**Product**
A six-axis arc welding robot on a pedestal, which travels along a floor track.

**Who needs it**
A rental firm hires out welding cells to steel fabricators. Units move every few months, new operators crash them, and idle days cost rent.

**Goals**
- Payload 30 kg at the tool flange; reach 2.43 m to the wrist centre
- Carries our 6 kg wire feeder (four M6 screws, 244 × 88 mm)
- Turns at least 330° about the vertical
- Joint speeds: at least 70°/s for the three main axes, 140°/s for the wrist
- Track: at least 1.6 m of travel at 0.8 m/s

**Moving and servicing**
- Everything except arm and hoses fits 3.2 × 1.8 m of floor
- Complete unit up to 1,800 kg; the arm, up to 800 kg, is moved by an ordinary fork truck
- Stands on concrete that is up to 5 mm uneven, held by M16 anchors
- One fitter exchanges a damaged wrist within two hours, and resets any axis's zero on site

**Safety and environment**
- ISO 10218-1
- Track and three main axes survive running into their end stops at full speed and load
- All axes hold when power fails
- Spatter and grinding dust; IP64
- Supply 400 V three-phase, 7 kW

**Must fit**
- Tool flange to ISO 9409-1-50
- Our 350 A water-cooled torch and its collision sensor

**Volume and cost**
- 200 a year
- Build cost up to €55,000, without cabinet and welding source

**Maker**
A general machine builder. No single part may need a dedicated tool above €10,000, and skilled fitters are few.

The designer's answer:

## What the shoulder has to hold

The worst pose is the arm straight out. The load's centre lies 150 mm ahead of the flange and 120 mm aside, at most 2.43 m from the shoulder axis. I estimate 30 kg for the wrist, 95 kg for the forearm with its motors and 76 kg for the link arm. The moment is (30 × 2.43 + 30 × 2.05 + 95 × 0.9 + 6 × 0.9 + 76 × 0.4) × 9.81, about 2,500 Nm. Raising that at 80°/s takes 3.5 kW, so the shoulder gets a 5 kW motor.

Its 16 Nm through 225:1 at 85 % gives 3,060 Nm, inside the reducer's 3,700 Nm. A counterbalancer is therefore unnecessary, and with it go a spring and its bearings that a rental firm would have to maintain.

A1 carries no weight moment about its own axis, only inertia, about 800 kg m² at full reach. Its 5,500 Nm peak reaches 100°/s in about 0.25 s. A1 and A2 share one motor and one reducer size (in two ratios), which serves the cost aim and the spares shelf.

The link arm stands to one side, but the forearm comes back into the middle plane. The payload then hangs close to the A2 reducer's inner bearing, not far outboard of it.

## Keeping weight out of the wrist

About A5 the load's lever is 328 mm ahead and 120 mm aside, 349 mm in all: 30 × 9.81 × 0.349 = 103 Nm. A4 sees the same with the wrist bent, and A6 needs 35 Nm. The drives give 170, 170 and 160 Nm.

Three 7.5 kg motors in the wrist would be the simple layout. Moving them 1.3 m forward adds 22.5 × 9.81 × 1.3 = 287 Nm at the shoulder, over half of the 550 Nm in hand. They sit behind the elbow instead and drive three concentric shafts. The middle motor drives the inner shaft directly; toothed belts drive the two tubes. In the fork, two belts turn a corner to the A5 axis, and a mitre pair goes on to A6.

The elbow needs 30 × 9.81 × 1.58 = 465 Nm for the load and about 350 Nm for the wrist, against 1,600 Nm.

## A wrist that comes off whole

The shafts are fixed at the elbow only. Their front ends slide in splines, so the forearm may grow with heat and the wrist pulls straight off. Eight captive M8 screws hold it. They are reached through two channels in the fork, as A4 is turned to each.

Every axis, the track included, has a sprung gauge pin that finds a notch in the neighbouring link. A fitter resets a zero there with a probe, not by eye.

## More than a turn, with a stop meant to survive

At full speed A1 brings an estimated 1,240 J. A solid polyurethane block of 50 × 90 × 105 mm takes 1,290 J at 40 % squeeze. A fixed post with such a block on each side, met at 162 mm radius, leaves less than 300° of turn. So a dog on the column drags a tooth on a loose ring, which swings 22° each way before it meets a buffer. That allows ±185°.

A2 and A3 have lugs and similar blocks, renewed after a hit. Under A2's stop pad the link arm's 13 mm wall is doubled.

## A track for uneven concrete

About one tonne travels. A 12 Nm motor, a 14:1 gearbox and a 90 mm pinion give about 3,300 N, or 3.3 m/s², and 1.0 m/s.

The bed is two 150 × 200 × 8 hollow sections on four feet 810 mm apart. With 17 kN on one beam at mid-span, the sag is FL³/48EI = 0.03 mm. Solid machined beams would add weight and cost for stiffness that is not needed. Only the seats for rails and rack are machined, after welding.

Levelling screws that bear on concrete would dig in. Flat strips are anchored to the floor instead, and each bed lug is clamped between two nuts on an M16 stud. The nuts have 6.4 mm of range.

Tread plates cover the bed between the rails. The carriage deck passes over them with scrapers, and brushes sweep the rack.

## Castings where the shape is hollow, plate where it is flat

Column and base are ductile iron. Link arm, arm housing, extension, fork and swing housing are A356. All are sand cast. Milling the link arm from solid would start with a block of about 250 kg, most of it chips; a die would break the tooling limit. Sand casting asks for draft, 3 mm on machined faces and cores that can be held and cleaned out. The pilots of the main motors and reducers are ground in line.

Most sheet parts are laser-cut, and some are then rolled or folded. Bed, pedestal and hose tray are S235 weldments. Shafts are C45 bar or tube, turned or ground to size. Pulleys are 7075. The tool flange is 42CrMo4, because its M6 threads see every tool change.

Motors, reducers, rails, rack, bearings, belts, mitre gears, seals, connectors and welding equipment are bought.

## Cables that turn with the joints

An energy chain beside the bed feeds the carriage. One wrapped bundle makes a rolling loop inside the base drum for A1, then runs up the link arm. At the elbow it leaves through a swivel gland, so the cables twist 136° each way over 1.04 m instead of flexing a loop outside. No motor wire enters the wrist. Supply hoses lie in a tray and follow the far side of the link arm; the torch hose hangs free from the feeder.

## Putting it together and moving it

Strips are anchored, the bed levelled, and rails, carriage and pedestal fitted. Column, A1 reducer and base are joined on the bench and stand on the pedestal with eight M20 screws. The cable set is laid through base and column next, and its branches are plugged in as link arm, arm housing, shafts and motors follow. Then come the wrist as a tested unit, the covers, oil, zeros and the welding equipment. For a move, the junction box and both drum shells come off first, to reach those eight screws. Then a truck lifts the arm by two pockets 820 mm apart on the column.

## Check against the brief

- **Payload and reach:** met for continuous torque; reach is 350 + 850 + 1,229 = 2,429 mm. The peak torques of all six joints exceed their reducers' ratings (at A2 6,900 against 3,700 Nm), so the supplier must confirm them for acceleration.
- **Feeder:** met; its four M6 threads are in the feeder plate, 244 × 88 mm apart.
- **Turn:** met, 370°.
- **Speeds:** met; 80°/s is the slowest main axis, 164°/s the slowest wrist axis.
- **Track:** met, 1.82 m and 1.0 m/s.
- **Floor space:** met, about 2.9 × 1.55 m.
- **Mass:** met on estimate, 1,560 kg in all and 680 kg for the arm; to be weighed.
- **Uneven floor and anchors:** levelling met, with little to spare: 6.4 mm, if the bed is set from the highest strip. The 18 mm holes take M16 anchors, but stand in pairs 56 mm apart, closer than many allow; spacing and pull must be worked out.
- **Wrist exchange and zero setting:** provided for; to be timed. The wrist's 30 kg is too much for one fitter to lift, so a hoist point or cradle must be added.
- **End stops:** to be tested, once the drag tooth's weld is worked out for A1's 67 kN (15 MPa × 50 × 90 mm). A1's estimate leaves 4 % at 40 % squeeze; at 50 % its block takes about 2,150 J. The track's two buffers take about 850 J against 510 J. At A2's forward stop the falling arm adds about 285 J, and the buffer goes to 44 % squeeze. At A3 the forearm's speed brings 310 J, and its fall can add 815 Nm × 27 mm / 187 mm = 118 J. A block with 68 cm³ of polyurethane would go past 50 %, so A3's has 145 cm³. The arm's lug meets 33.5 mm of its 37 mm width, so about 130 cm³ work, and the buffer goes to 42 % squeeze. That costs A3 6° of turn.
- **Power failure:** every motor has a spring-applied brake. A2's needs about 2,500 / 225 = 11 Nm; the ratings must be specified, then holding tested.
- **ISO 10218-1:** to be assessed with the cabinet.
- **IP64:** to be tested. The resolver box's lid has only corner screws, 210 mm apart on the long side, and needs one more midway along each.
- **Supply:** 400 V met. The motors' ratings add up to far more than 7 kW, and A2 at 4.1 kW with the track at 3.3 kW already pass it. The controller must cap the sum, and the draw in a real welding cycle is to be measured.
- **Tool flange:** met. Threads, pin hole and 31.5 mm recess follow ISO 9409-1-50. The disc that covers the reducer is 96 mm across, and a tool that centres on the outside wouldn't fit it, so a 63 mm step stands 6 mm in front. Its height is counted in the wrist's levers.
- **Torch and sensor:** drawn with a 36 mm torch and a 30 mm sensor stub; the buyer must confirm both sizes.
- **Cost and tooling:** not costed; quotes are needed before release. Shared drives, sand castings, hollow sections and the missing counterbalancer serve both.

Three weak spots remain. The foot's screws are slow to reach, which costs time at every move; hatches in the drum shells must be worked out. Near one end of A1's turn the cable loop bends to 30 to 40 mm radius, where 60 mm is usual; it must be rerouted, or A1's turn cut there by up to the 40° in hand, before a flex test on the first robot. The column may show a shrinkage void low in the wall of the A1 motor's well, so the foundry must plan a riser or chill, and the first casting must be examined there.

design.py (build123d, millimetres) builds the pieces and their assembly, and ends with product, the parts list, where each made piece names the folder of its shop programs. Its other words: bodies: what moves as one, the first standing still; joins: how the copies of a body hold; joints: a tree, each at 0 in the pose drawn; after: joints that move first; stops: copies that meet at the end of a range; loops: pins that close a linkage; couples: gears, screws, belts and cables; followers: pushed along until they touch; springs: their two ends; order: each copy with the way it comes from, and how far; show: about six seconds of the product at work; stands: false if it is held, hung or bolted down; mounted: what a wall, door or bench holds; pushed: stays until it is moved on; carries: the load of its use; yearly: how many are made in a year; spec: the ratings, loads, sizes and flows of such a product; drives: what moves each axis; tools: tool points with their payload; unit: two parts of one bought reducer or screw; harnesses: wires and cables with their ends, holds and runs, cut to length. Part 1 of 6:

FILE: design.py
"""Six-axis arc welding robot (30 kg, 2.43 m reach) on a pedestal on a floor track."""

import math
from bisect import bisect
from collections import defaultdict
from contextlib import contextmanager
from functools import cache
from itertools import accumulate
from typing import NamedTuple

from build123d import *


# ---------------------------------------------------------------- axes

FOOT = 810  # the robot's foot above the floor
SHOULDER_OUT, SHOULDER_UP = 350, 815
LINK_LENGTH = 850
ARM_OFFSET, ARM_LENGTH = 145, 1220
FLANGE_REACH = 178
A1_ZERO = 300  # A1 reads zero with the arm opposite the junction box
TORCH_CLOCK = 105  # the torch hose lies unwound where A6 reads zero
POSE = {"A1": 194, "A2": -73.5, "A3": 66, "A4": -24, "A5": 86, "A6": 165}
LIMITS = {"A1": (A1_ZERO - 185, A1_ZERO + 185), "A2": (-135, 35), "A3": (-117, 155), "A4": (-350, 350), "A5": (-130, 130), "A6": (-350, 350)}
RATIOS = {"track": 14, "A1": 180, "A2": 225, "A3": 225, "A4": 80, "A5": 110, "A6": 72}
MASTERING = {"track": 300, "A1": A1_ZERO, "A2": -90, "A3": 90, "A4": 0, "A5": 0, "A6": 0}  # where each gauge pin finds its notch

X, Y, Z = Vector(1, 0, 0), Vector(0, 1, 0), Vector(0, 0, 1)
WORLD = Location()
BASE = Pos(0, 0, FOOT)
COLUMN = BASE * Rot(0, 0, POSE["A1"])
LINK = COLUMN * Pos(SHOULDER_OUT, 0, SHOULDER_UP) * Rot(0, POSE["A2"], 0)
ARM = LINK * Pos(LINK_LENGTH, 0, 0) * Rot(0, POSE["A3"], 0)
FORK = ARM * Pos(ARM_LENGTH, 0, ARM_OFFSET) * Rot(POSE["A4"], 0, 0)
SWING = FORK * Rot(0, POSE["A5"], 0)
FLANGE = SWING * Pos(FLANGE_REACH, 0, 0) * Rot(0, 90, 0) * Rot(0, 0, POSE["A6"] + TORCH_CLOCK)

# ---------------------------------------------------------------- features

STOCK = 3  # on the machined faces of castings
LEAD = 0.8  # lead-in chamfer of seats
EDGE_BREAK, EDGE_ROUND = 0.3, 0.2  # of cut edges that a hand meets: chamfered, or rounded with a scraper
DOWEL_TRAVEL = 1  # of a dowel along its slot
POCKET_CORNER, DRILL_POINT = 10.5, 118
LUG_DRAFT = 1.2
PILOT_PLAY, SLIP = 0.03, 0.02  # off the spigots, and off the shafts under keyed hubs and bonded rings
PRESS, LIGHT_PRESS = 0.02, 0.01  # the light one for inner rings and the smallest bearings
GASKET, GASKET_FITTED = 2, 1.6
CIRCLIPS = {10: (9.6, 1, 1.8), 20: (19, 1.2, 2.6), 30: (31.4, 1.2, 3), 42: (44.5, 1.75, 4.1), 47: (49.5, 1.75, 4.4)}  # DIN 471 and 472, by shaft or bore: groove, thickness and width of the ring
CIRCLIP_PLAY = 0.1
# Screws of reducers and drive flanges are grade 12.9; all screws and set screws go in with thread locker.
PITCH = {3: 0.5, 4: 0.7, 5: 0.8, 6: 1, 8: 1.25, 10: 1.5, 12: 1.75, 16: 2, 20: 2.5}
CLEAR = {3: 3.4, 4: 4.5, 5: 5.5, 6: 6.6, 8: 9, 10: 11, 12: 13.5, 16: 17.5, 20: 22}
CAP_HEAD = {3: 5.5, 4: 7, 5: 8.5, 6: 10, 8: 13, 10: 16, 12: 18, 16: 24, 20: 30}
COUNTERBORE = {4: 8, 5: 10, 6: 11, 8: 15, 10: 18, 12: 20, 16: 26, 20: 33}
ON = (Align.CENTER, Align.CENTER, Align.MIN)
UNDER = (Align.CENTER, Align.CENTER, Align.MAX)


class Holes(NamedTuple):
    """Like holes, from their mouths against out. seat: a counterbore (d, height) above the mouth; sink: a countersink's diameter."""
    points: list
    out: Vector
    d: float
    depth: float
    kind: str = "drilled"
    blind: bool = False
    seat: tuple = ()
    sink: float = 0
    pitch: float = 0


class Pocket(NamedTuple):
    """A machined seat, round (d) or oblong (along, across), from its floor up along out.
    stock: metal on a cored floor; hole: the opening that the floor already has; island: a spigot left standing; mouth: height of the lead-in; ground: jig-ground to size."""
    at: tuple
    out: Vector
    size: object
    height: float
    stock: float = 0
    hole: float = 0
    island: float = 0
    mouth: float = 0
    along: Vector = None
    ground: bool = False


class DowelSlot(NamedTuple):
    """From its mouth against the z of place. Its x is in line with the pilot or the other dowel: their distance is free, and the flanks clock the piece"""
    place: Location
    width: float
    depth: float


def frame(at, out, x=None):
    """A place with its z along out, and its x along the product's x where that can be."""
    out = Vector(out)
    x = x or (X if abs(out.X) < 1e-6 else -Z if abs(out.Z) < 1e-6 else Y)
    return Location(Plane(at, x, out))


def point(place, *p):
    return (place * Pos(*p)).position


def heading(place, way):
    return point(place, *way) - place.position


def bolt_circle(place, d, count, z=0, start=None):
    start = 180 / count if start is None else start
    return [point(place * Rot(0, 0, start + 360 * k / count), d / 2, 0, z) for k in range(count)]


def grid(xs, ys, zs):
    return [Vector(x, y, z) for x in xs for y in ys for z in zs]


def tapped(points, out, m, depth, blind=True, seat=(), pitch=0):
    return Holes(points, out, m, depth, "tapped", blind, seat, pitch=pitch or PITCH[m])


def clearance(points, out, m, grip, sunk=0):
    """Holes for screws whose heads bear at the points."""
    return Holes(points, out, CLEAR[m], grip, seat=(COUNTERBORE[m], sunk) if sunk else ())


def bore_groove(bore, at, out):
    """For the circlip on an outer ring, whose face lies at the point and looks along out."""
    groove, thickness, _ = CIRCLIPS[bore]
    return Pocket(at, out, groove, thickness + CIRCLIP_PLAY)


def hole_shape(h):
    """One of the holes, with its mouth on z = 0."""
    r = h.d / 2
    seat = [(0, h.seat[1]), (h.seat[0] / 2, h.seat[1]), (h.seat[0] / 2, 0)] if h.seat else [(0, 0)]
    edge = [(h.sink / 2, 0), (r, r - h.sink / 2)] if h.sink else [(r, 0)]
    less, deeper = {"tapped": (h.pitch / 2, 2 * h.pitch), "reamed": (0.1, 1)}.get(h.kind, (0, 0)) if h.blind else (0, 0)
    pilot = [(r - less, -h.depth), (r - less, -h.depth - deeper)] if deeper else []
    tip = r / math.tan(math.radians(DRILL_POINT / 2)) if h.kind == "drilled to a point" else 0
    return turned([*seat, *edge, (r, -h.depth), *pilot, (0, -h.depth - deeper - tip)])


def drill(*patterns):
    if patterns:
        add([shape.moved(frame(p, h.out)) for h, shape in zip(patterns, map(hole_shape, patterns)) for p in h.points], mode=Mode.SUBTRACT)


def pocket_shape(p):
    if isinstance(p.size, tuple):
        return slab(frame(p.at, p.out, p.along), *p.size, POCKET_CORNER, p.height)
    r = p.size / 2
    wall = [(r, p.mouth - LEAD), (r + LEAD + 0.2, p.mouth + 0.2)] if p.mouth else [(r, p.height)]
    return turned([(p.island / 2, 0), (r, 0), *wall, (p.island / 2, wall[-1][1])], frame(p.at, p.out))


def machine(*pockets):
    add([pocket_shape(p) for p in pockets], mode=Mode.SUBTRACT)


def slot(s):
    add(key(s.place * Pos(0, 0, -s.depth), s.width + DOWEL_TRAVEL, s.width, s.depth), mode=Mode.SUBTRACT)


def break_edges(part, *axes):
    """Those round the cut faces that look along the axes."""
    chamfer(ShapeList(face for axis in axes for face in part.faces().filter_by(axis)).edges(), EDGE_BREAK)


def broken(profile):
    """The corners (r, z) of a turned profile; a third number chamfers that corner."""
    corners = []
    for k, (r, z, *cut) in enumerate(profile):
        for other in (profile[k - 1], profile[(k + 1) % len(profile)]) if cut else ():
            share = cut[0] / math.dist((r, z), other[:2])
            corners.append((r + (other[0] - r) * share, z + (other[1] - z) * share))
        if not cut:
            corners.append((r, z))
    return corners


def turned(profile, place=WORLD):
    with BuildPart() as part:
        with BuildSketch(Plane.XZ):
            with BuildLine():
                Polyline(*broken(profile), close=True)
            make_face()
        revolve(axis=Axis.Z)
    return part.part.moved(place)


def ring(bore, d, z0, z1, place=WORLD):
    return turned([(bore / 2, z0), (d / 2, z0), (d / 2, z1), (bore / 2, z1)], place)


def boss(place, d, height, draft=2):
    """A drafted round boss, d across at its top."""
    return turned([(0, 0), (d / 2 + height * math.tan(math.radians(draft)), 0), (d / 2, height), (0, height)], place)


def slab(place, length, width, corner, height):
    with BuildPart() as part:
        with BuildSketch(Plane(place)):
            RectangleRounded(length, width, corner)
        extrude(amount=height)
    return part.part


def pad(place, length, width, corner, height, draft=2):
    """A drafted oblong boss, with the sizes of its top."""
    more = height * math.tan(math.radians(draft))
    with BuildPart() as part:
        with BuildSketch(Plane(place)):
            RectangleRounded(length + 2 * more, width + 2 * more, corner + more)
        with BuildSketch(Plane(place).offset(height)):
            RectangleRounded(length, width, corner)
        loft(ruled=True)
    return part.part


def lug(place, corners, height):
    """A drafted lug; the corners are those of its top, which lies at place."""
    with BuildPart() as part:
        extrude(outline(*corners), height, dir=-Z, taper=-LUG_DRAFT)
    return part.part.moved(place)


def flank(place, x, y, side, down):
    """A place on the flank of a lug that looks along side * y, so far down from its top edge."""
    return place * frame((x, y, 0), Y * side) * Rot(side * LUG_DRAFT, 0, 0) * Pos(0, side * down)


def swung(angle, x, y, *corner):
    return (*tuple(point(Rot(0, 0, angle), x, y, 0))[:2], *corner)


def block(xs, ys, zs):
    return Solid.make_box(xs[1] - xs[0], ys[1] - ys[0], zs[1] - zs[0], Plane((xs[0], ys[0], zs[0])))


def box_tube(size, length, *holes):
    """Hollow section (width, height, wall) along z."""
    width, height, wall = size
    with BuildPart() as tube:
        with BuildSketch():
            RectangleRounded(width, height, 1.5 * wall)
            RectangleRounded(width - 2 * wall, height - 2 * wall, 0.5 * wall, mode=Mode.SUBTRACT)
        extrude(amount=length)
        drill(*holes)
    return tube.part


def plate(outline, thickness, *holes):
    with BuildPart() as part:
        extrude(outline, thickness, dir=Z)
        drill(*holes)
    return part.part


def outline(*corners):
    """A flat shape through corners (x, y); a third number rounds that corner."""
    with BuildSketch() as shape:
        with BuildLine():
            Polyline(*[c[:2] for c in corners], close=True)
        make_face()
        for x, y, *radius in corners:
            if radius:
                fillet(shape.vertices().sort_by_distance((x, y, 0))[0], radius[0])
    return shape.sketch


def oblong(xs, ys, corner):
    return outline((xs[0], ys[0], corner), (xs[1], ys[0], corner), (xs[1], ys[1], corner), (xs[0], ys[1], corner))


def disc(d, bore=0):
    with BuildSketch() as shape:
        Circle(d / 2)
        if bore:
            Circle(bore / 2, mode=Mode.SUBTRACT)
    return shape.sketch


def involute(module, teeth, backlash):
    """A 20 degree flank from root to tip, as radius and half the tooth's angle."""
    pitch, pressure = module * teeth / 2, math.radians(20)
    base = pitch * math.cos(pressure)
    rolled = lambda r: math.tan(a := math.acos(min(base / r, 1))) - a
    return [(r, (math.pi * module / 2 - backlash) / (2 * pitch) + rolled(pitch) - rolled(r)) for r in (pitch + module * h for h in (-1.25, -0.85, -0.4, 0, 0.5, 1))]


def gear_flanks(module, teeth, backlash):
    side_of_tooth = involute(module, teeth, backlash)
    return [[(r * math.cos(a := 2 * math.pi * k / teeth + side * half), r * math.sin(a)) for r, half in side_of_tooth[::-side]] for k in range(teeth) for side in (-1, 1)]


@cache
def gear_outline(module, teeth, backlash):
    rising, falling = gear_flanks(module, teeth, backlash)[:2]
    root = math.hypot(*rising[0])
    with BuildSketch() as tooth:
        with BuildLine():
            for points in (rising, falling):
                if module > 1:
                    Spline(*points)
                else:  # the flank of a fine tooth is an arc
                    ThreePointArc(points[0], points[3], points[-1])
            Line(rising[-1], falling[0])
            Polyline(falling[-1], (root - module, 0), rising[0])
        make_face()
    with BuildSketch() as gear:
        Circle(root)
        with PolarLocations(0, teeth):
            add(tooth.sketch)
    return gear.sketch


# Sliding involute splines, centred on their tips and greased; the hub's bore is smaller than the shaft by SPLINE_GRIP
SPLINE_MODULE, SPLINE_GRIP = 0.5, 1.5
SPLINE_RELIEF = (2.3, 7)  # of the neck behind the teeth: off the diameter, and length


def spline_teeth(d):
    return round(d / SPLINE_MODULE) - 2


def spline(d, z0, z1):
    return plate(gear_outline(SPLINE_MODULE, spline_teeth(d), 0), z1 - z0).moved(Pos(0, 0, z0))


def spline_gaps(d, z0, z1):
    return plate(disc(d + 2) - gear_outline(SPLINE_MODULE, spline_teeth(d), SLIP), z1 - z0).moved(Pos(0, 0, z0))


def spline_relief(d, z):
    return ring(d - SPLINE_RELIEF[0], d + 2, z, z + SPLINE_RELIEF[1])


# ---------------------------------------------------------------- sculpted bodies


def section(x, y0, y1, z0, z1, n, mid, slope, side):
    """The outline across X at x: y0 to y1 wide at height mid, z0 to z1 high. n: 2 an ellipse, 3 full, 6 nearly square; (above, below) if they differ. Both halves lean in from mid by slope, the draft."""
    y, half, edges = (y0 + y1) / 2, (y1 - y0) / 2, []
    for high, power in zip((z1 - mid, z0 - mid), n if isinstance(n, tuple) else (n, n)):
        if abs(high) < 1e-6:
            edges.append(Edge.make_line((x, y1, mid), (x, y0, mid)))
            continue
        lean = min(slope * abs(high), 0.6 * half)
        turns = [k * math.pi / 400 for k in range(401)]
        rise = [abs(math.sin(t)) ** (2 / power) if 0 < k < 400 else 0 for k, t in enumerate(turns)]
        fine = [Vector(x, y + (half - lean * r) * math.copysign(abs(math.cos(t)) ** (2 / power), math.cos(t)), mid + high * r) for t, r in zip(turns, rise)]
        run = [0, *accumulate((b - a).length for a, b in zip(fine, fine[1:]))]
        spots = [(bisect(run, s := run[-1] * k / 12) - 1, s) for k in range(1, 12)]
        points = [fine[0], *(fine[i] + (fine[i + 1] - fine[i]) * ((s - run[i]) / (run[i + 1] - run[i])) for i, s in spots), fine[-1]]
        ways = [Vector(0, -lean, way * high).normalized() * (run[-1] / 12) for way in (1, -1)]
        edges.append(Edge.make_spline(points, ways, parameters=list(range(13)), scale=False))
    return Wire([edges[side < 0], Edge.make_line((x, y0, mid), (x, y1, mid))] if side else edges)


def rounded(s, depth, how):
    """Rows that close the end s over depth: a "dome", a barrel about "y" or "z" (which narrows at its tip, for draft), or "flat" with an edge of that radius."""
    x, y0, y1, z0, z1, n, mid = s
    y, out = (y0 + y1) / 2, []
    for f in (0.12, 0.2, 0.3, 0.4, 0.5, 0.6, 0.7, 0.8, 0.87, 0.93, 0.97, 0.99, 1):
        fy, fz = {"dome": (f, f), "y": (1, f), "z": (f, 1 - (1 - f) ** 4 * 1.3), "flat": (1, 1)}[how]
        edge = abs(depth) * (1 - f) * (how == "flat")
        out.append((x + depth * (1 - math.sqrt(1 - f * f)), y + (y0 - y) * fy + edge, y + (y1 - y) * fy - edge, mid + (z0 - mid) * fz + edge, mid + (z1 - mid) * fz - edge, n, mid))
    return out


def even(rows):
    """Rows at even steps, on curves that pass through the given ones and never overshoot them: a loft through uneven sections bulges."""
    flat = [(*r[:5], *(r[5] if isinstance(r[5], tuple) else (r[5], r[5])), r[6]) for r in rows]
    steps = [math.hypot(b[0] - a[0], max(abs(v - u) for u, v in zip(a[1:5], b[1:5]))) for a, b in zip(flat, flat[1:])]
    rates = [[(v - u) / h for u, v in zip(a, b)] for a, b, h in zip(flat, flat[1:], steps)]
    slopes = [rates[0], *([2 * p * q / (p + q) if p * q > 0 else 0 for p, q in zip(a, b)] for a, b in zip(rates, rates[1:])), rates[-1]]
    out, count = [], min(max(round(sum(steps) / 15), 20), 40)
    for i in range(count):
        s, k = i * sum(steps) / (count - 1), 0
        while k < len(steps) - 1 and s > steps[k]:
            s, k = s - steps[k], k + 1
        t, h = s / steps[k], steps[k]
        r = [(1 + 2 * t) * (1 - t) ** 2 * a + t * (1 - t) ** 2 * h * p + t * t * (3 - 2 * t) * b + t * t * (t - 1) * h * q for a, b, p, q in zip(flat[k], flat[k + 1], slopes[k], slopes[k + 1])]
        out.append((*r[:5], (r[5], r[6]), r[7]))
    return out


def laid(rows, wall, start, end, past):
    rows = [(*r[:5], r[5] if len(r) > 5 else 2.5, r[6] if len(r) > 6 else (r[3] + r[4]) / 2) for r in rows]
    if wall:
        slope = lambda k, i: (rows[min(k + 1, len(rows) - 1)][i] - rows[max(k - 1, 0)][i]) / (rows[min(k + 1, len(rows) - 1)][0] - rows[max(k - 1, 0)][0])
        rows = [(r[0], *(r[i] + wall * math.hypot(1, slope(k, i)) * (1 if i % 2 else -1) for i in range(1, 5)), *r[5:]) for k, r in enumerate(rows)]
    for way, how in ((1, start), (-1, end)):
        first, rest = (rows[0], rows[1:]) if way > 0 else (rows[-1], rows[-2::-1])
        first = (first[0] + way * (wall if how else -past * bool(wall)), *first[1:])
        rows = ((rounded(first, way * max(how[0] - wall, 1), how[1]) if how else [first]) + rest)[::way]
    return even(rows)


def body(rows, wall=0.0, start=None, end=None, side=0, past=1.0, draft=1.5, at=Plane.XY):
    """A smooth solid along X through rows (x, y0, y1, z0, z1, n, mid); n and mid may be left off; mid = z0 (a flat bottom) is for solid bodies with square or dome ends only.
    start, end: (depth, "dome", "y", "z" or "flat") closes that end inside the first or last x, round or with an edge radius, and the next row lies further in than depth; None cuts it square and leaves it open.
    With wall: the room inside, which runs past an open end. side: 1 or -1 gives only what lies above or below mid; a room then reaches 1 past it, so that a half shell is the one less the other. at: where X, Y and Z lie."""
    rows = [(*r[:6], r[6] - side * bool(wall)) for r in laid(rows, wall, start, end, past)]
    near = [(rows[max(k - 1, 0)], rows[min(k + 1, len(rows) - 1)]) for k in range(len(rows))]
    steep = [min(math.hypot(1, max(abs(b[1] - a[1]), abs(b[2] - a[2])) / (b[0] - a[0])), 4) for a, b in near]
    return Solid.make_loft([at * section(*r, math.tan(math.radians(draft)) * s, side) for r, s in zip(rows, steep)])


def limb(rows, parting=0, origin=(0, 0, 0), along=X, **shape):
    """A sculpted body that is drawn from the sand along y, through rows (x, z0, z1, y0, y1, fullness)."""
    return body([(x, -z1, -z0, y0, y1, n, parting) for x, z0, z1, y0, y1, n in rows], at=Plane(origin, along, Y), **shape)


# ---------------------------------------------------------------- mastering gauges and buffers

# With the cap off, the mastering probe screws on and pushes the pin down
GAUGE_REACH, LONG_REACH, GAUGE_GAP, GAUGE_STROKE = 18, 42, 2, 3.5
GAUGE_BORE, GAUGE_CHAMBER, GAUGE_FLOOR, GAUGE_COLLAR, GAUGE_TOP = 3, 6, 2, (11, 13), 17
GAUGE_NECK = (16, 1, 8.5)  # thread, pitch and start of the probe's seat
GAUGE_SPRING = {"wire": 0.4, "outer": 5, "active_coils": 8, "free_length": 13, "fitted_length": GAUGE_COLLAR[0] - GAUGE_FLOOR}
GAUGE_PROFILE = [(GAUGE_BORE / 2, -11), (4, -11, 0.9), (4, -2.5), (3, -2.5), (3, 0), (14, 0, 0.5), (14, 6, 1), (7, 6), (7, GAUGE_NECK[2]), (8, GAUGE_NECK[2]), (8, GAUGE_TOP, 0.7),
                 (GAUGE_CHAMBER / 2, GAUGE_TOP), (GAUGE_CHAMBER / 2, GAUGE_FLOOR), (GAUGE_BORE / 2, GAUGE_FLOOR)]
COLLAR_BORE, COLLAR_D = 2.95, 5.6
COLLAR_PROFILE = [(COLLAR_BORE / 2, GAUGE_COLLAR[0]), (COLLAR_D / 2, GAUGE_COLLAR[0]), (COLLAR_D / 2, GAUGE_COLLAR[1]), (COLLAR_BORE / 2, GAUGE_COLLAR[1])]
GAUGE_HOLDER, GAUGE_FOOT, GAUGE_SCREWS = (46, 40, 14), 32, (-14, 14)
GAUGE_THREAD = tapped([Vector()], Z, 8, GAUGE_HOLDER[2], False)
GAUGE_HOLDER_SCREWS = clearance(grid((GAUGE_HOLDER[0] - GAUGE_FOOT,), GAUGE_SCREWS, (-GAUGE_HOLDER[2] / 2,)), X, 6, GAUGE_HOLDER[0])


def holder_threads(place):
    return tapped([point(place, -GAUGE_FOOT, p.Y, p.Z) for p in GAUGE_HOLDER_SCREWS.points], heading(place, X), 6, 11)


def mouth(holes):
    return frame(holes.points[0], holes.out)


def notch(gauge_at, piece_at, reach=GAUGE_REACH):
    """The conical notch that a gauge finds in a piece, when that stands at piece_at."""
    at = piece_at.inverse() * gauge_at
    return Holes([point(at, 0, 0, -reach)], heading(at, Z), 1.5, 3, blind=True, sink=5)


def make_gauge_cartridge():
    return turned(GAUGE_PROFILE)


def gauge_pin_profile(reach):
    r, tip = (COLLAR_BORE + PRESS) / 2, GAUGE_GAP - reach
    return [(0, tip), (r, tip, r - 1), (r, GAUGE_TOP + 2, 0.3), (0, GAUGE_TOP + 2)]


def make_gauge_collar():
    return turned(COLLAR_PROFILE)


def make_gauge_pin():
    return turned(gauge_pin_profile(GAUGE_REACH))


def make_long_gauge_pin():
    return turned(gauge_pin_profile(LONG_REACH))


def make_gauge_spring():
    return ring(GAUGE_SPRING["outer"] - 2 * GAUGE_SPRING["wire"], GAUGE_SPRING["outer"], 0, GAUGE_SPRING["fitted_length"])


def make_gauge_bush():
    return ring(GAUGE_BORE, GAUGE_CHAMBER + PRESS, GAUGE_COLLAR[1], GAUGE_TOP)


def make_gauge_cap():
    return turned([(GAUGE_NECK[0] / 2, 6), (9.5, 6), (9.5, GAUGE_TOP + 4, 1), (0, GAUGE_TOP + 4), (0, GAUGE_TOP + 2.5), (GAUGE_NECK[0] / 2, GAUGE_TOP + 2.5)])


def make_gauge_holder():
    length, width, thickness = GAUGE_HOLDER
    with BuildPart() as holder:
        add(block((-GAUGE_FOOT, length - GAUGE_FOOT), (-width / 2, width / 2), (-thickness, 0)))
        drill(GAUGE_THREAD, GAUGE_HOLDER_SCREWS)
    return holder.part


class Buffer(NamedTuple):
    """A block of solid polyurethane on a steel plate, which lies on z = 0. A cm3 takes 3 J when squeezed 40 % (15 MPa), and 5 J at 50 % (25 MPa); it is renewed after a hit."""
    size: tuple
    screws: list


BUFFER_PLATE = 5
LONG_BUFFER = Buffer((50, 90, 105), grid((0,), (-25, 25), (0,)))  # takes 1290 J at 40 %; A1 brings 1240 J at full speed, load and reach
LARGE_BUFFER = LONG_BUFFER._replace(size=(50, 85, 70))  # takes 790 J at 40 %; A2 brings 670 J
SMALL_BUFFER = Buffer((66, 37, 70), grid((-11, 11), (0,), (0,)))  # the arm's lug meets 33.5 of the 37 mm, which takes about 435 J at 42 %; A3 brings 310 J, and its fall up to 118 J
WRIST_BUFFER = (30, 15)


def buffer_threads(buffer, place):
    return tapped([point(place, *p) for p in buffer.screws], heading(place, Z), 6, 14)


def make_block_buffer(buffer):
    with BuildPart() as part:
        add(slab(WORLD, *buffer.size[:2], 4, buffer.size[2]))
        chamfer(part.edges().group_by(Axis.Z)[-1], 2)
        drill(clearance([p + Z * BUFFER_PLATE for p in buffer.screws], Z, 6, BUFFER_PLATE, buffer.size[2]))
    return part.part


def make_wrist_buffer():
    d, length = WRIST_BUFFER
    return turned([(0, -10), (3, -10, 0.5), (3, 0), (d / 2, 0), (d / 2, length, 2), (0, length)])


# ---------------------------------------------------------------- motors and reducers (bought)


class Motor(NamedTuple):
    """The flange lies on z = 0 with the body above it."""
    side: float
    length: float
    pilot: float
    circle: float
    screw: int
    flange: float
    shaft: tuple
    sockets: tuple  # heights of the power and the resolver socket


class Reducer(NamedTuple):
    """The output face lies on z = 0 with the body above it."""
    carrier: float
    body: float
    flange: float
    faces: tuple  # of the flange: under the screw heads, on the seat
    length: float
    case_screws: tuple  # circle, count, thread
    carrier_screws: tuple
    motor: float = 0  # height of the motor's flange
    pin: float = 0  # radius of the carrier's dowel


MAIN_MOTOR = Motor(192, 215, 180, 215, 12, 15, (32, 58), (120, 192))
SHORT_MOTOR = MAIN_MOTOR._replace(length=175, sockets=(100, 152))
WRIST_MOTOR = Motor(126, 175, 110, 130, 8, 10, (19, 30), (112, 152))
BIG = Reducer(220, 250, 295, (35, 65), 165, (272, 12, 12), (160, 16, 16), 255, 99)
MEDIUM = Reducer(176, 200, 238, (30, 55), 130, (219, 12, 10), (130, 16, 12), 195, 79)
SMALL = Reducer(80, 96, 120, (8, 26), 50, (108, 8, 5), (62, 8, 6))
FLAT = SMALL._replace(faces=(2, 12))
INPUT_BORE, INPUT_D, ECCENTRIC_D = 25, 36, 44  # hollow input of the wrist reducers
INPUT_ROUND, INPUT_SPIGOT = 9, 30  # its bore is round so far in from each end, and a spigot goes so far in
CARRIER_SINK = 7  # of their carrier screws
WRIST_SEAL = 2.5  # width of the seals at both their ends, which keep the grease in for life
CASE_CORD, CASE_GROOVE, CASE_RING_UP = 3, (2.5, 4), 8  # O-ring on a main reducer's spigot
MOTOR_CORD, MOTOR_GROOVE = 2, (1.6, 2.7)  # O-ring in a main motor's flange; grooves by depth and width
CARRIER_PIN = (8, 20)
MOTOR_KEY = (6, 2.5, 20)  # DIN 6885 A on a wrist motor: width, height over the shaft and length
MOTOR_SHIELD, MOTOR_SEAM, MOTOR_FLUTE = 14, 1, 4
SOCKET_UP, SOCKET_OUT, PLUG_LENGTH = 24, 22, 64
INSERTS, INSERT_DEPTH = {"power": (6, 19, 2), "resolver": (12, 16, 4), "data": (17, 17.5, 3)}, 6  # M23: poles, diameter and width of the key; none enters another's socket


def spigot_radius(d):
    return (d - PILOT_PLAY) / 2


def case_circle(reducer, place, z):
    return bolt_circle(place, *reducer.case_screws[:2], z)


def carrier_circle(reducer, place, z):
    return bolt_circle(place, *reducer.carrier_screws[:2], z)


def carrier_pin(reducer):
    """The dowel's hole in a carrier."""
    return Holes([X * reducer.pin], -Z, CARRIER_PIN[0], CARRIER_PIN[1] / 2, "reamed to the floor", True)


def carrier_slot(reducer, place):
    """The dowel's slot in what a carrier bears on."""
    return DowelSlot(place * Pos(reducer.pin, 0), CARRIER_PIN[0], CARRIER_PIN[1] / 2 + 1)


def motor_screws(motor):
    return clearance(bolt_circle(WORLD, motor.circle, 4, motor.flange), Z, motor.screw, motor.flange)


def motor_sockets(motor):
    return tapped([Vector(x, motor.side / 2, z) for x, z in zip((-16, 16), motor.sockets)], Y, 20, 8, False, pitch=1.5)


def octagon(side, corner):
    a, b = side / 2, side / 2 - corner
    return outline(*[(x, y, 4) for x, y in ((a, -b), (a, b), (b, a), (-b, a), (-a, b), (-a, -b), (-b, -a), (b, -a))])


def motor_room(motor):
    """Diameter of the stator and of the bearings, and the end of the winding room."""
    return round(0.8 * motor.side), 2 * motor.shaft[0], motor.length - 78


def make_motor_housing(motor):
    side, back = motor.side, motor.length - 42
    stator, bearing, end = motor_room(motor)
    corner = side - 2 * (motor.circle / math.sqrt(8) - motor.screw)
    past_screws = math.sqrt(2) * (motor.circle / 2 - motor.screw)
    with BuildPart() as housing:
        extrude(octagon(side, side / 11), motor.flange)
        with BuildSketch(Plane.XY.offset(motor.flange)):
            Rectangle(side - 4, side - 4)
            with GridLocations(side, side, 2, 2):
                RectangleRounded(corner, corner, motor.screw, mode=Mode.SUBTRACT)
            for spacing in ((side - 4, side - corner - 12), (side - corner - 12, side - 4)):
                with GridLocations(*spacing, 2, 2):
                    Rectangle(MOTOR_FLUTE, MOTOR_FLUTE, mode=Mode.SUBTRACT)
        extrude(amount=back - motor.flange)
        with BuildSketch(*[Plane.XY.offset(z) for z in (motor.flange + MOTOR_SHIELD, back - MOTOR_SHIELD)]):  # seams of the end shields
            Rectangle(side, side)
            Rectangle(side - 4 - 2 * MOTOR_SEAM, side - 4 - 2 * MOTOR_SEAM, mode=Mode.SUBTRACT)
        extrude(amount=MOTOR_SEAM, mode=Mode.SUBTRACT)
        with BuildSketch(Plane.XY.offset(back)):
            add(octagon(side - 10, side - 10 - past_screws))
        extrude(amount=14)
        with BuildSketch(Plane.XY.offset(back + 14)):
            add(octagon(0.8 * side, 0.8 * side - past_screws + 2))
        extrude(amount=28)
        chamfer(housing.edges().group_by(Axis.Z)[-1], 3)
        add(slab(Pos(0, 0, motor.length), side / 3, 2 * side / 3, side / 16, 2))  # raised panel of the cover
        add(boss(Pos(0, 0, motor.length), side / 5, 12, 10))  # slotted cap over the shaft's end
        add(block((-side / 14, side / 14), (-1.5, 1.5), (motor.length + 9, motor.length + 12)), mode=Mode.SUBTRACT)
        ledge = 0.45 * side - 2.5
        with Locations(*grid((-ledge, ledge), (-side / 8, side / 8), (back + 14,))):  # the brake shield's screws
            add(cap_head(motor.screw // 2 - 1))
        add([slab(frame(p, -Y), 34, 34, 5, side / 7) for p in motor_sockets(motor).points])
        add(turned([(0, -4), (spigot_radius(motor.pilot), -4, 0.4), (spigot_radius(motor.pilot), 0), (0, 0)]))
        if motor is not WRIST_MOTOR:
            add(ring(2 * spigot_radius(motor.pilot), motor.pilot + 2 * MOTOR_GROOVE[1], 0, MOTOR_GROOVE[0]), mode=Mode.SUBTRACT)
        shaft = motor.shaft[0] / 2 + 0.2
        add(turned([(0, -4), (shaft, -4), (shaft, 2), (bearing / 2, 2), (bearing / 2, 16), (stator / 2, 16), (stator / 2, end), (bearing / 2, end), (bearing / 2, end + 14),
                    (0.3 * side, end + 14), (0.3 * side, end + 48), (26, end + 48), (26, end + 72), (0, end + 72)]), mode=Mode.SUBTRACT)
        drill(motor_screws(motor), motor_sockets(motor))
    return housing.part


def make_motor_stator(motor):
    stator, _, end = motor_room(motor)
    bore, rim = motor.side / 4 + 0.5, stator / 2
    return turned([(bore + 3, 16), (rim - 3, 16), (rim - 3, 30), (rim, 30), (rim, end - 14), (rim - 3, end - 14), (rim - 3, end), (bore + 3, end), (bore + 3, end - 14), (bore, end - 14), (bore, 30), (bore + 3, 30)])


def key(place, length, width, height):
    with BuildPart() as part:
        with BuildSketch(Plane(place)):
            SlotOverall(length, width)
        extrude(amount=height)
    return part.part


def make_motor_rotor(motor):
    d, length = motor.shaft
    end = motor_room(motor)[2]
    with BuildPart() as rotor:
        add(turned([(0, -length), (d / 2, -length, 1), (d / 2, 16), (d / 2 + 3, 16), (d / 2 + 3, 30), (motor.side / 4, 30), (motor.side / 4, end - 14), (d / 2 + 3, end - 14), (d / 2 + 3, end),
                    (d / 2, end), (d / 2, end + 50), (14, end + 50), (14, end + 70), (0, end + 70)]))
        if motor is WRIST_MOTOR:
            add(key(frame((0, 0, 2 + MOTOR_KEY[2] / 2 - length), X), MOTOR_KEY[2], MOTOR_KEY[0], d / 2 + MOTOR_KEY[1]))
        else:
            add(block((0, d / 2 + 3), (-5, 5), (4 - length, -10)))  # DIN 6885 key
    return rotor.part


def make_motor_bearing(motor):
    return ring(motor.shaft[0] + 0.06, motor_room(motor)[1], 0, 14)


def make_motor_brake(motor):
    end = motor_room(motor)[2]
    return ring(motor.shaft[0] + 1, 0.6 * motor.side, end + 14, end + 48)


def make_resolver():
    return ring(29, 52, 0, 24)


def coded_insert(kind, play=0.0):
    """The nose of a plug, whose coupling nut ends on z = 0; its contacts are left off"""
    _, d, width = INSERTS[kind]
    with BuildPart() as nose:
        with BuildSketch(Plane.XY.offset(10)):
            Circle(d / 2 + play)
            Rectangle(10.3 + play, width + 2 * play, align=(Align.MIN, Align.CENTER))
        extrude(amount=-INSERT_DEPTH - play)
    return nose.part


def make_socket(kind):
    """Swivelling M23 angle socket; its mouth looks along x."""
    with BuildPart() as socket:
        add(turned([(0, -7), (10, -7), (10, 0), (15, 0), (15, SOCKET_UP + 14, 4), (0, SOCKET_UP + 14)]))
        add(ring(0, 26, 0, SOCKET_OUT, frame((0, 0, SOCKET_UP), X)))
        add(ring(0, 23, SOCKET_OUT, SOCKET_OUT + 10, frame((0, 0, SOCKET_UP), X)))
        add(frame((SOCKET_OUT, 0, SOCKET_UP), X) * coded_insert(kind, 0.1), mode=Mode.SUBTRACT)
    return socket.part


def make_plug(kind):
    """M23 plug, with its coupling nut on z = 0."""
    with BuildPart() as plug:
        add(turned([(0, 10), (11.5, 10), (11.5, 0), (14, 0, 1), (14, 20, 1), (12.5, 20), (12.5, 50), (11, 52), (11, PLUG_LENGTH, 2), (0, PLUG_LENGTH)]))
        add(coded_insert(kind))
    return plug.part


def case_holes(reducer):
    head, seat = reducer.faces
    return clearance(case_circle(reducer, WORLD, head), -Z, reducer.case_screws[2], seat - head, 0 if reducer.motor else head - 2)


def carrier_threads(reducer):
    return tapped(carrier_circle(reducer, WORLD, 0), -Z, reducer.carrier_screws[2], 28, False)


def reducer_zones(reducer):
    """Where the seal ends, the width of a main bearing, and the room of the cycloid discs."""
    seal, wide = round(reducer.length / 10), round(reducer.length / 7)
    return seal, wide, (seal + wide + 2, reducer.length - seal - wide - 2)


def reducer_radii(reducer):
    """Of the carrier: under its main bearings, and inside the cycloid discs."""
    return (reducer.carrier / 2 - 14, reducer.carrier / 4) if reducer.motor else (reducer.carrier / 2 - 3, reducer.carrier / 2 - 5)


def make_reducer_case(reducer):
    head, seat = reducer.faces
    bore, spigot, rim, end = reducer.carrier / 2 + 0.5, spigot_radius(reducer.body), reducer.flange / 2, reducer.length - 2
    seal = reducer_zones(reducer)[0]
    front = [(bore + 4, 6), (spigot, 6, 1), (spigot, head), (rim, head, 1)] if reducer.motor else [(bore + 4, 2.5), (rim, 2.5, 0.5)] if head > 2 else [(bore + 4, 2), (rim, 2, 0.5)]
    back = [(bore, end)] if reducer.motor else [(bore + 4, end), (bore + 4, reducer.length - seal), (bore, reducer.length - seal)]
    with BuildPart() as case:
        add(turned([*front, (rim, seat, 0.5), (spigot, seat), (spigot, end, 1), *back, (bore, seal), (bore + 4, seal)]))
        if reducer.motor:
            add(ring(reducer.body - 2 * CASE_GROOVE[0], reducer.body, -CASE_GROOVE[1] / 2, CASE_GROOVE[1] / 2, Pos(0, 0, seat + CASE_RING_UP)), mode=Mode.SUBTRACT)
        drill(case_holes(reducer))
    return case.part


def make_reducer_carrier(reducer):
    r, end = spigot_radius(reducer.carrier), reducer.length
    seal, wide, (low, high) = reducer_zones(reducer)
    race, waist = reducer_radii(reducer)
    bore = 24.5 if reducer.motor else INPUT_D / 2 + 0.03
    with BuildPart() as carrier:
        add(turned([(bore, 0), (r, 0, 1), (r, seal), (race, seal), (race, low), (waist, low), (waist, high), (race, high), (race, end - seal), (r, end - seal), (r, end, 1), (bore, end)]))
        if reducer.motor:
            Cylinder(bore, 8, align=ON)  # oil cap
            drill(carrier_threads(reducer), carrier_pin(reducer))
        else:
            add(ring(0, ECCENTRIC_D + 1, low, high), mode=Mode.SUBTRACT)
            drill(*[clearance(carrier_circle(reducer, WORLD, z), out, 6, end, CARRIER_SINK) for z, out in ((CARRIER_SINK, -Z), (end - CARRIER_SINK, Z))])
    return carrier.part


def make_reducer_bearing(reducer):
    return ring(2 * reducer_radii(reducer)[0] + 0.08, reducer.carrier + 1, 0, reducer_zones(reducer)[1])


def make_reducer_seal(reducer):
    seal = reducer_zones(reducer)[0]
    return ring(2 * spigot_radius(reducer.carrier) + 0.04, reducer.carrier + 9, 6 if reducer.motor else seal - WRIST_SEAL, seal)


def o_ring(bore, cord):
    with BuildPart() as seal:
        Torus((bore + cord) / 2, cord / 2)
    return seal.part


def make_reducer_ring(reducer):
    return o_ring(reducer.body - 2 * CASE_GROOVE[0], CASE_CORD)


def make_motor_seal():
    return o_ring(MAIN_MOTOR.pilot, MOTOR_CORD)


def make_reducer_disc(reducer):
    low, high = reducer_zones(reducer)[2]
    return ring(2 * reducer_radii(reducer)[1], reducer.carrier - 2, 0, (high - low - 1) / 2)


def make_reducer_input(reducer):
    """Input gear shaft: its sleeve takes the keyed motor shaft."""
    d, length = MAIN_MOTOR.shaft
    top, floor = reducer.motor - 5, reducer.motor - length
    with BuildPart() as shaft:
        add(turned([(0, 8.1), (12, 8.1), (12, floor - 40), (24.45, floor - 40), (24.45, top, 1), (d / 2, top, 1), (d / 2, floor), (0, floor)]))
        add(block((0, d / 2 + 3.3), (-5, 5), (floor, top)), mode=Mode.SUBTRACT)
    return shaft.part


def eccentric_shaft(bore, lead):
    low, high = reducer_zones(SMALL)[2]
    return [ring(INPUT_D - 2, ECCENTRIC_D, low + 0.05, high - 0.05), turned([(bore / 2, 0, lead), (INPUT_D / 2, 0), (INPUT_D / 2, SMALL.length), (bore / 2, SMALL.length, lead)])]


def make_hollow_input():
    """Input of the A4 and A5 reducers; it takes a pressed spigot with a flat."""
    with BuildPart() as shaft:
        add(eccentric_shaft(INPUT_BORE, LEAD))
        add(block((INPUT_BORE / 2 - 0.95, 15), (-6, 6), (INPUT_ROUND, SMALL.length - INPUT_ROUND)))
    return shaft.part


def make_splined_input():
    """Input of the A6 reducer; it slides onto the pinion shaft."""
    with BuildPart() as shaft:
        add(eccentric_shaft(INPUT_BORE - SPLINE_GRIP, SPLINE_GRIP))
        add(spline(INPUT_BORE, 0, SMALL.length), mode=Mode.SUBTRACT)
    return shaft.part


# ---------------------------------------------------------------- track bed

BED_START, BED_LENGTH, BED_HALF = -450, 2640, 325
BED_MIDDLE = BED_START + BED_LENGTH / 2
FOOT_SHEET, FOOT_PITCH, END_SHEET = 15, 810, 10
FEET = [BED_MIDDLE + FOOT_PITCH * (k - 1.5) for k in range(4)]
BED_TUBE, CROSS_TUBE = (150, 200, 8), (100, 100, 5)
CROSS_LENGTH = 2 * (BED_HALF - BED_TUBE[0])
# The foot strips lie flat on the floor and are anchored to it; the bed stands on their studs, and is levelled between two nuts at each lug
BED_UNDER = FOOT_SHEET + 5
BED_LEVEL, BED_TOP = BED_UNDER + BED_TUBE[1] / 2, BED_UNDER + BED_TUBE[1]
RAIL_Y, RAIL_LENGTH, RAIL_STRIP = 285, 2420, (50, 12)
RAIL_SECTION, BLOCK_SIZE = (34, 29), (138, 70, 55)  # ISO 12090 size 35
RAIL_SEAT = BED_TOP + RAIL_STRIP[1]
RAIL_SCREWS = [(k - 14.5) * 80 for k in range(30)]
RACK_MODULE, RACK_TEETH, RACK_SIDE, RACK_UNDER, PINION_TEETH = 3, 212, 29, 160, 30
RACK_PITCH = math.pi * RACK_MODULE
RACK_SCREWS = [125 * (k + 0.5) for k in range(16)]
CARRIAGE_X, CARRIAGE_LENGTH = -40, 600
RACK_START = CARRIAGE_X - 8 * RACK_PITCH
RACK_STRIP, RACK_SEAT, RACK_LEDGE = (2000, 20, 45), 10, 25  # the rack lies in its rebate, so far from the beam and from its lower edge
RACK_AT = Pos(RACK_START, BED_HALF + RACK_SEAT, RACK_UNDER)
TRACK_GAUGE = frame((CARRIAGE_X + MASTERING["track"], BED_HALF + RACK_STRIP[1] + GAUGE_FOOT, RACK_UNDER - 1 - GAUGE_REACH), -Z, Y)
RACK_STRIP_HOLES = [clearance(grid(RACK_SCREWS, (0,), (10,)), Y, 8, RACK_SEAT), holder_threads(RACK_AT.inverse() * TRACK_GAUGE)]
STOP_BLOCK, STOP_PAD, STOP_FACE = (55, 60, 107), (100, 15), -390
TRACK_BUFFER, BUFFER_UP = (60, 50), 84  # a pair takes the 510 J of the carriage at full speed
STOP_X = STOP_FACE - STOP_BLOCK[0] / 2
TRAVEL = [x - CARRIAGE_X + side * (TRACK_BUFFER[1] + CARRIAGE_LENGTH / 2) for x, side in ((STOP_FACE, 1), (2 * BED_MIDDLE - STOP_FACE, -1))]
POST_TUBE, COVER_RAIL, COVER_POST_HEIGHT, COVER_Y = (40, 40, 3), (40, 60, 5), 95, 220
TREAD_SIZE, TREAD_COUNT = (828, 480, 4), 3
COVER_LENGTH = TREAD_COUNT * (TREAD_SIZE[0] + 2)
TREAD_AT = [BED_MIDDLE + (k - 1) * (TREAD_SIZE[0] + 2) for k in range(TREAD_COUNT)]
TROUGH_Y, TROUGH_SECTION, TROUGH_SHEET = 590, (310, 135), 3
CHAIN_Y, CHAIN_PITCH, CHAIN_SECTION, CHAIN_PLATE, CHAIN_BAR = 580, 125, (110, 76), 5, 34
CHAIN_LYING, CHAIN_BENT = 11, 6  # links in the trough and in the bend
CHAIN_TURN = 32  # a link bends so far one way, and not at all the other
CHAIN_CAMBER = 1.5  # the foot of the bend lifts so far off the trough as it rolls
CHAIN_SCREWS = grid((-CHAIN_BAR,), (-34, 34), (0,))  # from the clamp at each end
LEVELLERS, TROUGH_SCREWS, FOOT_ENDS = (-355, 355), (470, CHAIN_Y), (-440, 790)  # beyond the levellers the feet carry only the trough
BED_LUG, BED_LUG_UP, STUD_LENGTH, NUT_HEIGHT = (80, 55, 20), 34, 70, 14.8
BED_LUG_HOLE = clearance([Vector(0, LEVELLERS[1], BED_LUG[2])], Z, 16, BED_LUG[2])
ANCHOR_HOLES = Holes(grid((-28, 28), (LEVELLERS[0] - 50, LEVELLERS[1] + 50), (FOOT_SHEET,)), Z, 18, FOOT_SHEET)  # for the site's M16 floor anchors
FOOT_HOLES = [tapped(grid((0,), LEVELLERS, (FOOT_SHEET,)), Z, 16, FOOT_SHEET, False), tapped(grid((0,), TROUGH_SCREWS, (FOOT_SHEET,)), Z, 8, FOOT_SHEET, False),
              tapped([p + (0, CHAIN_Y, FOOT_SHEET) for p in CHAIN_SCREWS], Z, 6, FOOT_SHEET, False)]
RACK_THREADS = tapped([Vector(BED_TUBE[0] / 2, RACK_UNDER + 10 - BED_LEVEL, RACK_START + x - BED_START) for x in RACK_SCREWS], X, 8, BED_TUBE[2], False)
STRIP_THREADS = tapped(grid(RAIL_SCREWS, (0,), RAIL_STRIP[1:]), Z, 8, RAIL_STRIP[1], False)
STOP_THREAD = tapped([Vector(STOP_BLOCK[0] / 2, 0, BUFFER_UP)], X, 10, 16)
STOP_SCREWS = clearance(grid((12,), (-16, 16), STOP_BLOCK[2:]), Z, 12, STOP_BLOCK[2])
STOP_PAD_THREADS = tapped([Vector(p.X, p.Y, STOP_PAD[1]) for p in STOP_SCREWS.points], Z, 12, STOP_PAD[1], False)
BED_EARTH = tapped([Vector(270, 115, END_SHEET)], Z, 6, END_SHEET, False)
TREAD_HOLES = clearance(grid((-380, 380), (-COVER_Y, COVER_Y), TREAD_SIZE[2:]), Z, 5, TREAD_SIZE[2])
COVER_RAIL_THREADS = tapped([Vector(0, COVER_RAIL[1] / 2, x + p.X - BED_MIDDLE + COVER_LENGTH / 2) for x in TREAD_AT for p in TREAD_HOLES.points[::2]], Y, 5, COVER_RAIL[2], False)
TROUGH_HOLES = clearance(grid([x - BED_START for x in FEET], [y - TROUGH_Y for y in TROUGH_SCREWS], (TROUGH_SHEET,)), Z, 8, TROUGH_SHEET)
TROUGH_ANCHOR = clearance([p + TROUGH_HOLES.points[5] for p in CHAIN_SCREWS], Z, 6, TROUGH_SHEET)
TREAD_RIB, TREAD_PITCH, TREAD_GRID = (36, 6, 2.5, 1.5), 62, (12, 7)  # length, width, corner and height of a rib


def make_bed_beam():
    return box_tube(BED_TUBE, BED_LENGTH)


def make_rack_beam():
    return box_tube(BED_TUBE, BED_LENGTH, RACK_THREADS)


def make_cross_beam():
    return box_tube(CROSS_TUBE, CROSS_LENGTH)


def make_foot_strip():
    return plate(oblong((-55, 55), FOOT_ENDS, 45), FOOT_SHEET, ANCHOR_HOLES, *FOOT_HOLES)


def make_bed_lug():
    half, tip = BED_LUG[0] / 2, BED_HALF + BED_LUG[1]
    return plate(outline((-half, BED_HALF), (half, BED_HALF), (half, tip, 25), (-half, tip, 25)), BED_LUG[2], BED_LUG_HOLE)


def end_plate_blank():
    half, top = BED_HALF - 3, BED_TUBE[1] - 3
    return plate(outline((-half, 3, 9), (-165, 3), (-150, 45, 10), (150, 45, 10), (165, 3), (half, 3, 9), (half, top, 9), (-half, top, 9)), END_SHEET, Holes([Vector(130, 95, END_SHEET)], Z, 30, END_SHEET))


def make_end_plate():
    with BuildPart() as end:
        add(end_plate_blank())
        break_edges(end, Axis.Z)
        drill(BED_EARTH)
    return end.part

def make_rail_strip():
    with BuildPart() as strip:
        Box(RAIL_LENGTH, *RAIL_STRIP, align=ON)
        drill(STRIP_THREADS)
    return strip.part


def make_rack_strip():
    length, thickness, height = RACK_STRIP
    with BuildPart() as strip:
        add(block((0, length), (-RACK_SEAT, thickness - RACK_SEAT), (-RACK_LEDGE, height - RACK_LEDGE)))
        add(block((0, length), (0, thickness), (0, height)), mode=Mode.SUBTRACT)
        drill(*RACK_STRIP_HOLES)
    return strip.part


def make_stop_pad():
    back, half = -STOP_BLOCK[0] / 2, STOP_BLOCK[1] / 2
    return plate(oblong((back, back + STOP_PAD[0]), (-half, half), 3), STOP_PAD[1], STOP_PAD_THREADS)


def make_stop_block():
    with BuildPart() as stop:
        Box(*STOP_BLOCK, align=ON)
        drill(STOP_THREAD, STOP_SCREWS)
    return stop.part


def make_cover_post():
    return box_tube(POST_TUBE, COVER_POST_HEIGHT)


def make_cover_rail():
    return box_tube(COVER_RAIL, COVER_LENGTH, COVER_RAIL_THREADS)


def tread_ribs():
    columns, rows = TREAD_GRID
    return [((i - (columns - 1) / 2) * TREAD_PITCH, (j - (rows - 1) / 2) * TREAD_PITCH, 45 if (i + j) % 2 else 135) for j in range(rows) for i in range(columns)]


def make_tread_plate():
    length, width, thickness = TREAD_SIZE
    rib = pad(WORLD, *TREAD_RIB, 45)
    places = [Pos(x, y) * Rot(0, 0, turn) for x, y, turn in tread_ribs()]
    with BuildPart() as tread:
        Box(length, width, thickness, align=ON)
        break_edges(tread, Axis.Z)
        drill(TREAD_HOLES)
        add([Pos(0, 0, thickness) * p * rib for p in places])
        add([p * rib for p in places], mode=Mode.SUBTRACT)
    return tread.part


def make_chain_trough():
    half, high, t = TROUGH_SECTION[0] / 2, TROUGH_SECTION[1], TROUGH_SHEET
    with BuildPart() as trough:
        with BuildSketch(Plane.YZ):
            add(outline((-half, high), (-half, 0, 2 * t), (half, 0, 2 * t), (half, high), (half - t, high), (half - t, t, t), (t - half, t, t), (t - half, high)))
        extrude(amount=BED_LENGTH)
        chamfer((trough.faces().filter_by(Axis.X) + trough.faces().group_by(Axis.Z)[-1]).edges(), EDGE_BREAK)
        drill(TROUGH_HOLES, TROUGH_ANCHOR)
    return trough.part


LINK_BARS = [clearance([Vector(x, p.Y, side * (CHAIN_SECTION[1] / 2 - CHAIN_PLATE)) for p in CHAIN_SCREWS], Z * -side, 6, CHAIN_PLATE) for x, side in ((CHAIN_BAR, -1), (CHAIN_PITCH - CHAIN_BAR, 1))]


def chain_angles(lying=CHAIN_LYING, bent=CHAIN_BENT):
    """The turn at each pin of the energy chain, when so many links lie in the trough and in the bend."""
    return [180 / bent * max(min(k + 0.5, lying + bent) - max(k - 0.5, lying), 0) for k in range(1, CHAIN_LYING + CHAIN_BENT + 1)]


def chain_links(*shape):
    """The links of the energy chain, from the anchor along the trough and round the bend to the carriage."""
    links = [Pos(FEET[2], CHAIN_Y, FOOT_SHEET + TROUGH_SHEET + CHAIN_SECTION[1] / 2) * Rot(0, 0, 180)]
    for angle in chain_angles(*shape):
        links.append(links[-1] * Pos(CHAIN_PITCH, 0) * Rot(0, -angle, 0))
    return links


def chain_shape(travel):
    """The links in the trough and in the bend, when the carriage has gone so far."""
    lying, bent, end = CHAIN_LYING, CHAIN_BENT, chain_links()[-1].position + (travel, 0, -CHAIN_CAMBER if travel else 0)
    for _ in range(8):
        miss = (end - chain_links(lying, bent)[-1].position) / CHAIN_PITCH
        lying, bent = lying - miss.X / 2 - miss.Z * math.pi / 4, bent + miss.Z * math.pi / 2
    return lying, bent


def make_chain_link():
    half, high = CHAIN_SECTION[0] / 2, CHAIN_SECTION[1]
    with BuildPart() as link:
        for x, y, back, bar in zip((0, CHAIN_PITCH), (half, half - CHAIN_PLATE - 0.2), (Align.MIN, Align.MAX), LINK_BARS):
            with BuildSketch(Plane.XZ.offset(-y)):
                with Locations((x, 0)):
                    Circle(high / 2)
                    Rectangle(CHAIN_PITCH / 2, high, align=(back, Align.CENTER))
            extrude(amount=CHAIN_PLATE)
            x, _, z = bar.points[0]
            add(block((x - 13, x + 13), (0, y), sorted((z, z - bar.out.Z * CHAIN_PLATE))))
        add(block((CHAIN_PITCH / 2 - 10, CHAIN_PITCH / 2 + 10), (half - 2 * CHAIN_PLATE - 0.2, half), (-high / 2, high / 2)))
        with BuildSketch(Plane.XZ.offset(2 - half)):
            Circle(10.1)  # for the pin of the link before
        extrude(amount=CHAIN_PLATE, mode=Mode.SUBTRACT)
        add(ring(0, 20, 0, CHAIN_PLATE - 2, frame((CHAIN_PITCH, half - CHAIN_PLATE - 0.2, 0), Y)))
        mirror(about=Plane.XZ)
        drill(*LINK_BARS)
    return link.part


RAIL_HOLES = clearance(grid(RAIL_SCREWS, (0,), (17,)), Z, 8, 17, 12)
BLOCK_SCREWS = ((-36, 36), (-25, 25))
BLOCK_THREADS = tapped(grid(*BLOCK_SCREWS, BLOCK_SIZE[2:]), Z, 8, 12, False)
RAIL_WIPER_LENGTH, RAIL_WIPER_THREADS = 36, BLOCK_THREADS._replace(points=grid((0,), BLOCK_SCREWS[1], BLOCK_SIZE[2:]))
RACK_HOLES = clearance(grid(RACK_SCREWS, (RACK_SIDE - 9,), (10,)), Y, 8, RACK_SIDE - 9, 9)


def rail_section(play=0.0):
    half, top = RAIL_SECTION[0] / 2 + play, RAIL_SECTION[1] + play
    side = [(half, 0), (half, 8), (half - 4, 12), (half - 4, 18), (half, 22), (half, top - 2), (half - 2, top)]
    return outline(*side, *[(-y, z) for y, z in reversed(side)])


def make_guide_rail():
    with BuildPart() as rail:
        with BuildSketch(Plane.YZ):
            add(rail_section())
        extrude(amount=RAIL_LENGTH / 2, both=True)
        drill(RAIL_HOLES)
    return rail.part


def on_the_rail(length, threads):
    _, width, top = BLOCK_SIZE
    with BuildPart() as runner:
        with BuildSketch(Plane.YZ):
            add(oblong((-width / 2, width / 2), (7, top), 2))
            add(rail_section(0.04), mode=Mode.SUBTRACT)
        extrude(amount=length / 2, both=True)
        drill(threads)
    return runner.part


def make_runner_block():
    return on_the_rail(BLOCK_SIZE[0], BLOCK_THREADS)


def make_rail_wiper():
    return on_the_rail(RAIL_WIPER_LENGTH, RAIL_WIPER_THREADS)


def make_rack():
    line, lean = RACK_SIDE - RACK_MODULE, math.tan(math.radians(20))
    tooth = [(side * (RACK_PITCH / 4 - 0.04 - lean * h), line + h) for side, heights in ((1, (-1.25, 1)), (-1, (1, -1.25))) for h in (RACK_MODULE * v for v in heights)]
    root, length = tooth[0][1], RACK_TEETH * RACK_PITCH
    with BuildPart() as rack:
        with BuildSketch(Plane.XZ):
            add(outline((0, 0), (length, 0), (length, root), *[((k + 0.5) * RACK_PITCH + x, z) for k in reversed(range(RACK_TEETH)) for x, z in tooth], (0, root)))
        extrude(amount=-RACK_SIDE)
        drill(RACK_HOLES)
    return rack.part


def make_track_pinion():
    with BuildPart() as pinion:
        with BuildSketch():
            add(gear_outline(RACK_MODULE, PINION_TEETH, 0.08))
            Circle(16, mode=Mode.SUBTRACT)
            Rectangle(19.3, 10, align=(Align.MIN, Align.CENTER), mode=Mode.SUBTRACT)
        extrude(amount=28)
    return pinion.part


# ---------------------------------------------------------------- carriage and pedestal

CARRIAGE_BEAM = (-40, 50, 130)  # its sides from the rail's middle, and its height
DRIVE_BEAM, DATUM_LIP = (-39, 60), (48, 4)  # the sides of the other beam, and the edge that its runner blocks lie against
DECK_SKIM, DECK_SEAT = 1, 240  # depth and inner edge of the deck's two seats
CARRIAGE_UNDER = RAIL_SEAT + BLOCK_SIZE[2]
DECK_UNDER, DECK_SHEET, DECK_HALF = CARRIAGE_UNDER + CARRIAGE_BEAM[2] - DECK_SKIM, 20, 300
DECK = DECK_UNDER + DECK_SHEET
BLOCKS_AT, RAIL_WIPERS_AT, DECK_SCREWS, DECK_SCREW_Y = (-174, 174), (-278, 278), (-225, -70, 70, 225), 280
PEDESTAL_SIDE, PEDESTAL_SHEET, TOP_D, TOP_BORE, TOP_SHEET = 440, 10, 660, 290, 25
TOP_UNDER = FOOT + 1 - TOP_SHEET
TRAY_POSTS, OUTRIGGER_SHEET, OUTRIGGER_SCREWS = [(-470, -180), (-470, 180)], 15, (155, 200)
DRIVE_SPACER, DRIVE_SHEET, DRIVE_HALF, DRIVE_TOP, DRIVE_BOLTS = 25, 20, 74, 170, ((-195, -120, 120, 195), (130,))
PINION_ROOM, GUARD_DOWN = 53, 38  # the spacer closes round the pinion, to 4 above the rack
GEARBOX_PILOT, GEARBOX_CIRCLE, GEARBOX_LENGTH = 90, 120, 140
PINION_UP = RACK_UNDER + RACK_SIDE - RACK_MODULE + RACK_MODULE * PINION_TEETH / 2
DRIVE_AT = frame((CARRIAGE_X, RAIL_Y + DRIVE_BEAM[1], PINION_UP), Y, -X)
BEAM_HOLES = [clearance([p + X * x for x in BLOCKS_AT for p in grid(*BLOCK_SCREWS, (70,))] + grid(RAIL_WIPERS_AT, BLOCK_SCREWS[1], (70,)), Z, 8, 70, CARRIAGE_BEAM[2] - 70),
              tapped(grid(DECK_SCREWS, (DECK_SCREW_Y - RAIL_Y,), CARRIAGE_BEAM[2:]), Z, 12, 24)]
DRIVE_THREADS = tapped(grid(DRIVE_BOLTS[0], DRIVE_BEAM[1:], (PINION_UP + DRIVE_BOLTS[1][0] - CARRIAGE_UNDER,)), Y, 12, 24)
DECK_HOLDERS = tapped([Vector(-60, 250, DECK_SHEET), Vector(-270, 0, DECK_SHEET)], Z, 8, DECK_SHEET, False)  # of the cleaner's lead
SCRAPER_SIZE = (470, 52, 3)  # a strip at each end of the deck pushes spatter off the tread plates
SCRAPER_SCREWS = clearance(grid((-190, 0, 190), (-DECK_SHEET / 2,), SCRAPER_SIZE[2:]), Z, 6, SCRAPER_SIZE[2])
SCRAPERS = [frame((CARRIAGE_X + side * CARRIAGE_LENGTH / 2, 0, DECK_SHEET), X * side, Y * side) for side in (1, -1)]
DECK_HOLES = [Holes(grid([CARRIAGE_X + x for x in DECK_SCREWS], (-DECK_SCREW_Y, DECK_SCREW_Y), (DECK_SHEET,)), Z, CLEAR[12], DECK_SHEET, sink=26.9),
              tapped([Vector(x + more, y, DECK_SHEET) for x, y in TRAY_POSTS for more in OUTRIGGER_SCREWS], Z, 8, DECK_SHEET, False), DECK_HOLDERS,
              *[tapped([point(at, p.X, p.Y, 0) for p in SCRAPER_SCREWS.points], heading(at, Z), 6, 10) for at in SCRAPERS]]
FOOT_CIRCLE = 430
FOOT_BOLTS = clearance(bolt_circle(WORLD, FOOT_CIRCLE, 8, 18), Z, 20, 18, 21)
FOOT_PINS = Holes(bolt_circle(WORLD, FOOT_CIRCLE, 2, 0, 135), -Z, 16, 38, "reamed")
TOP_SEAT = Pocket((0, 0, TOP_SHEET - 1), Z, 604, 1, hole=280)
TOP_CLAMP_HOLES = Holes(bolt_circle(WORLD, 640, 6, TOP_SHEET), Z, 6.6, TOP_SHEET)
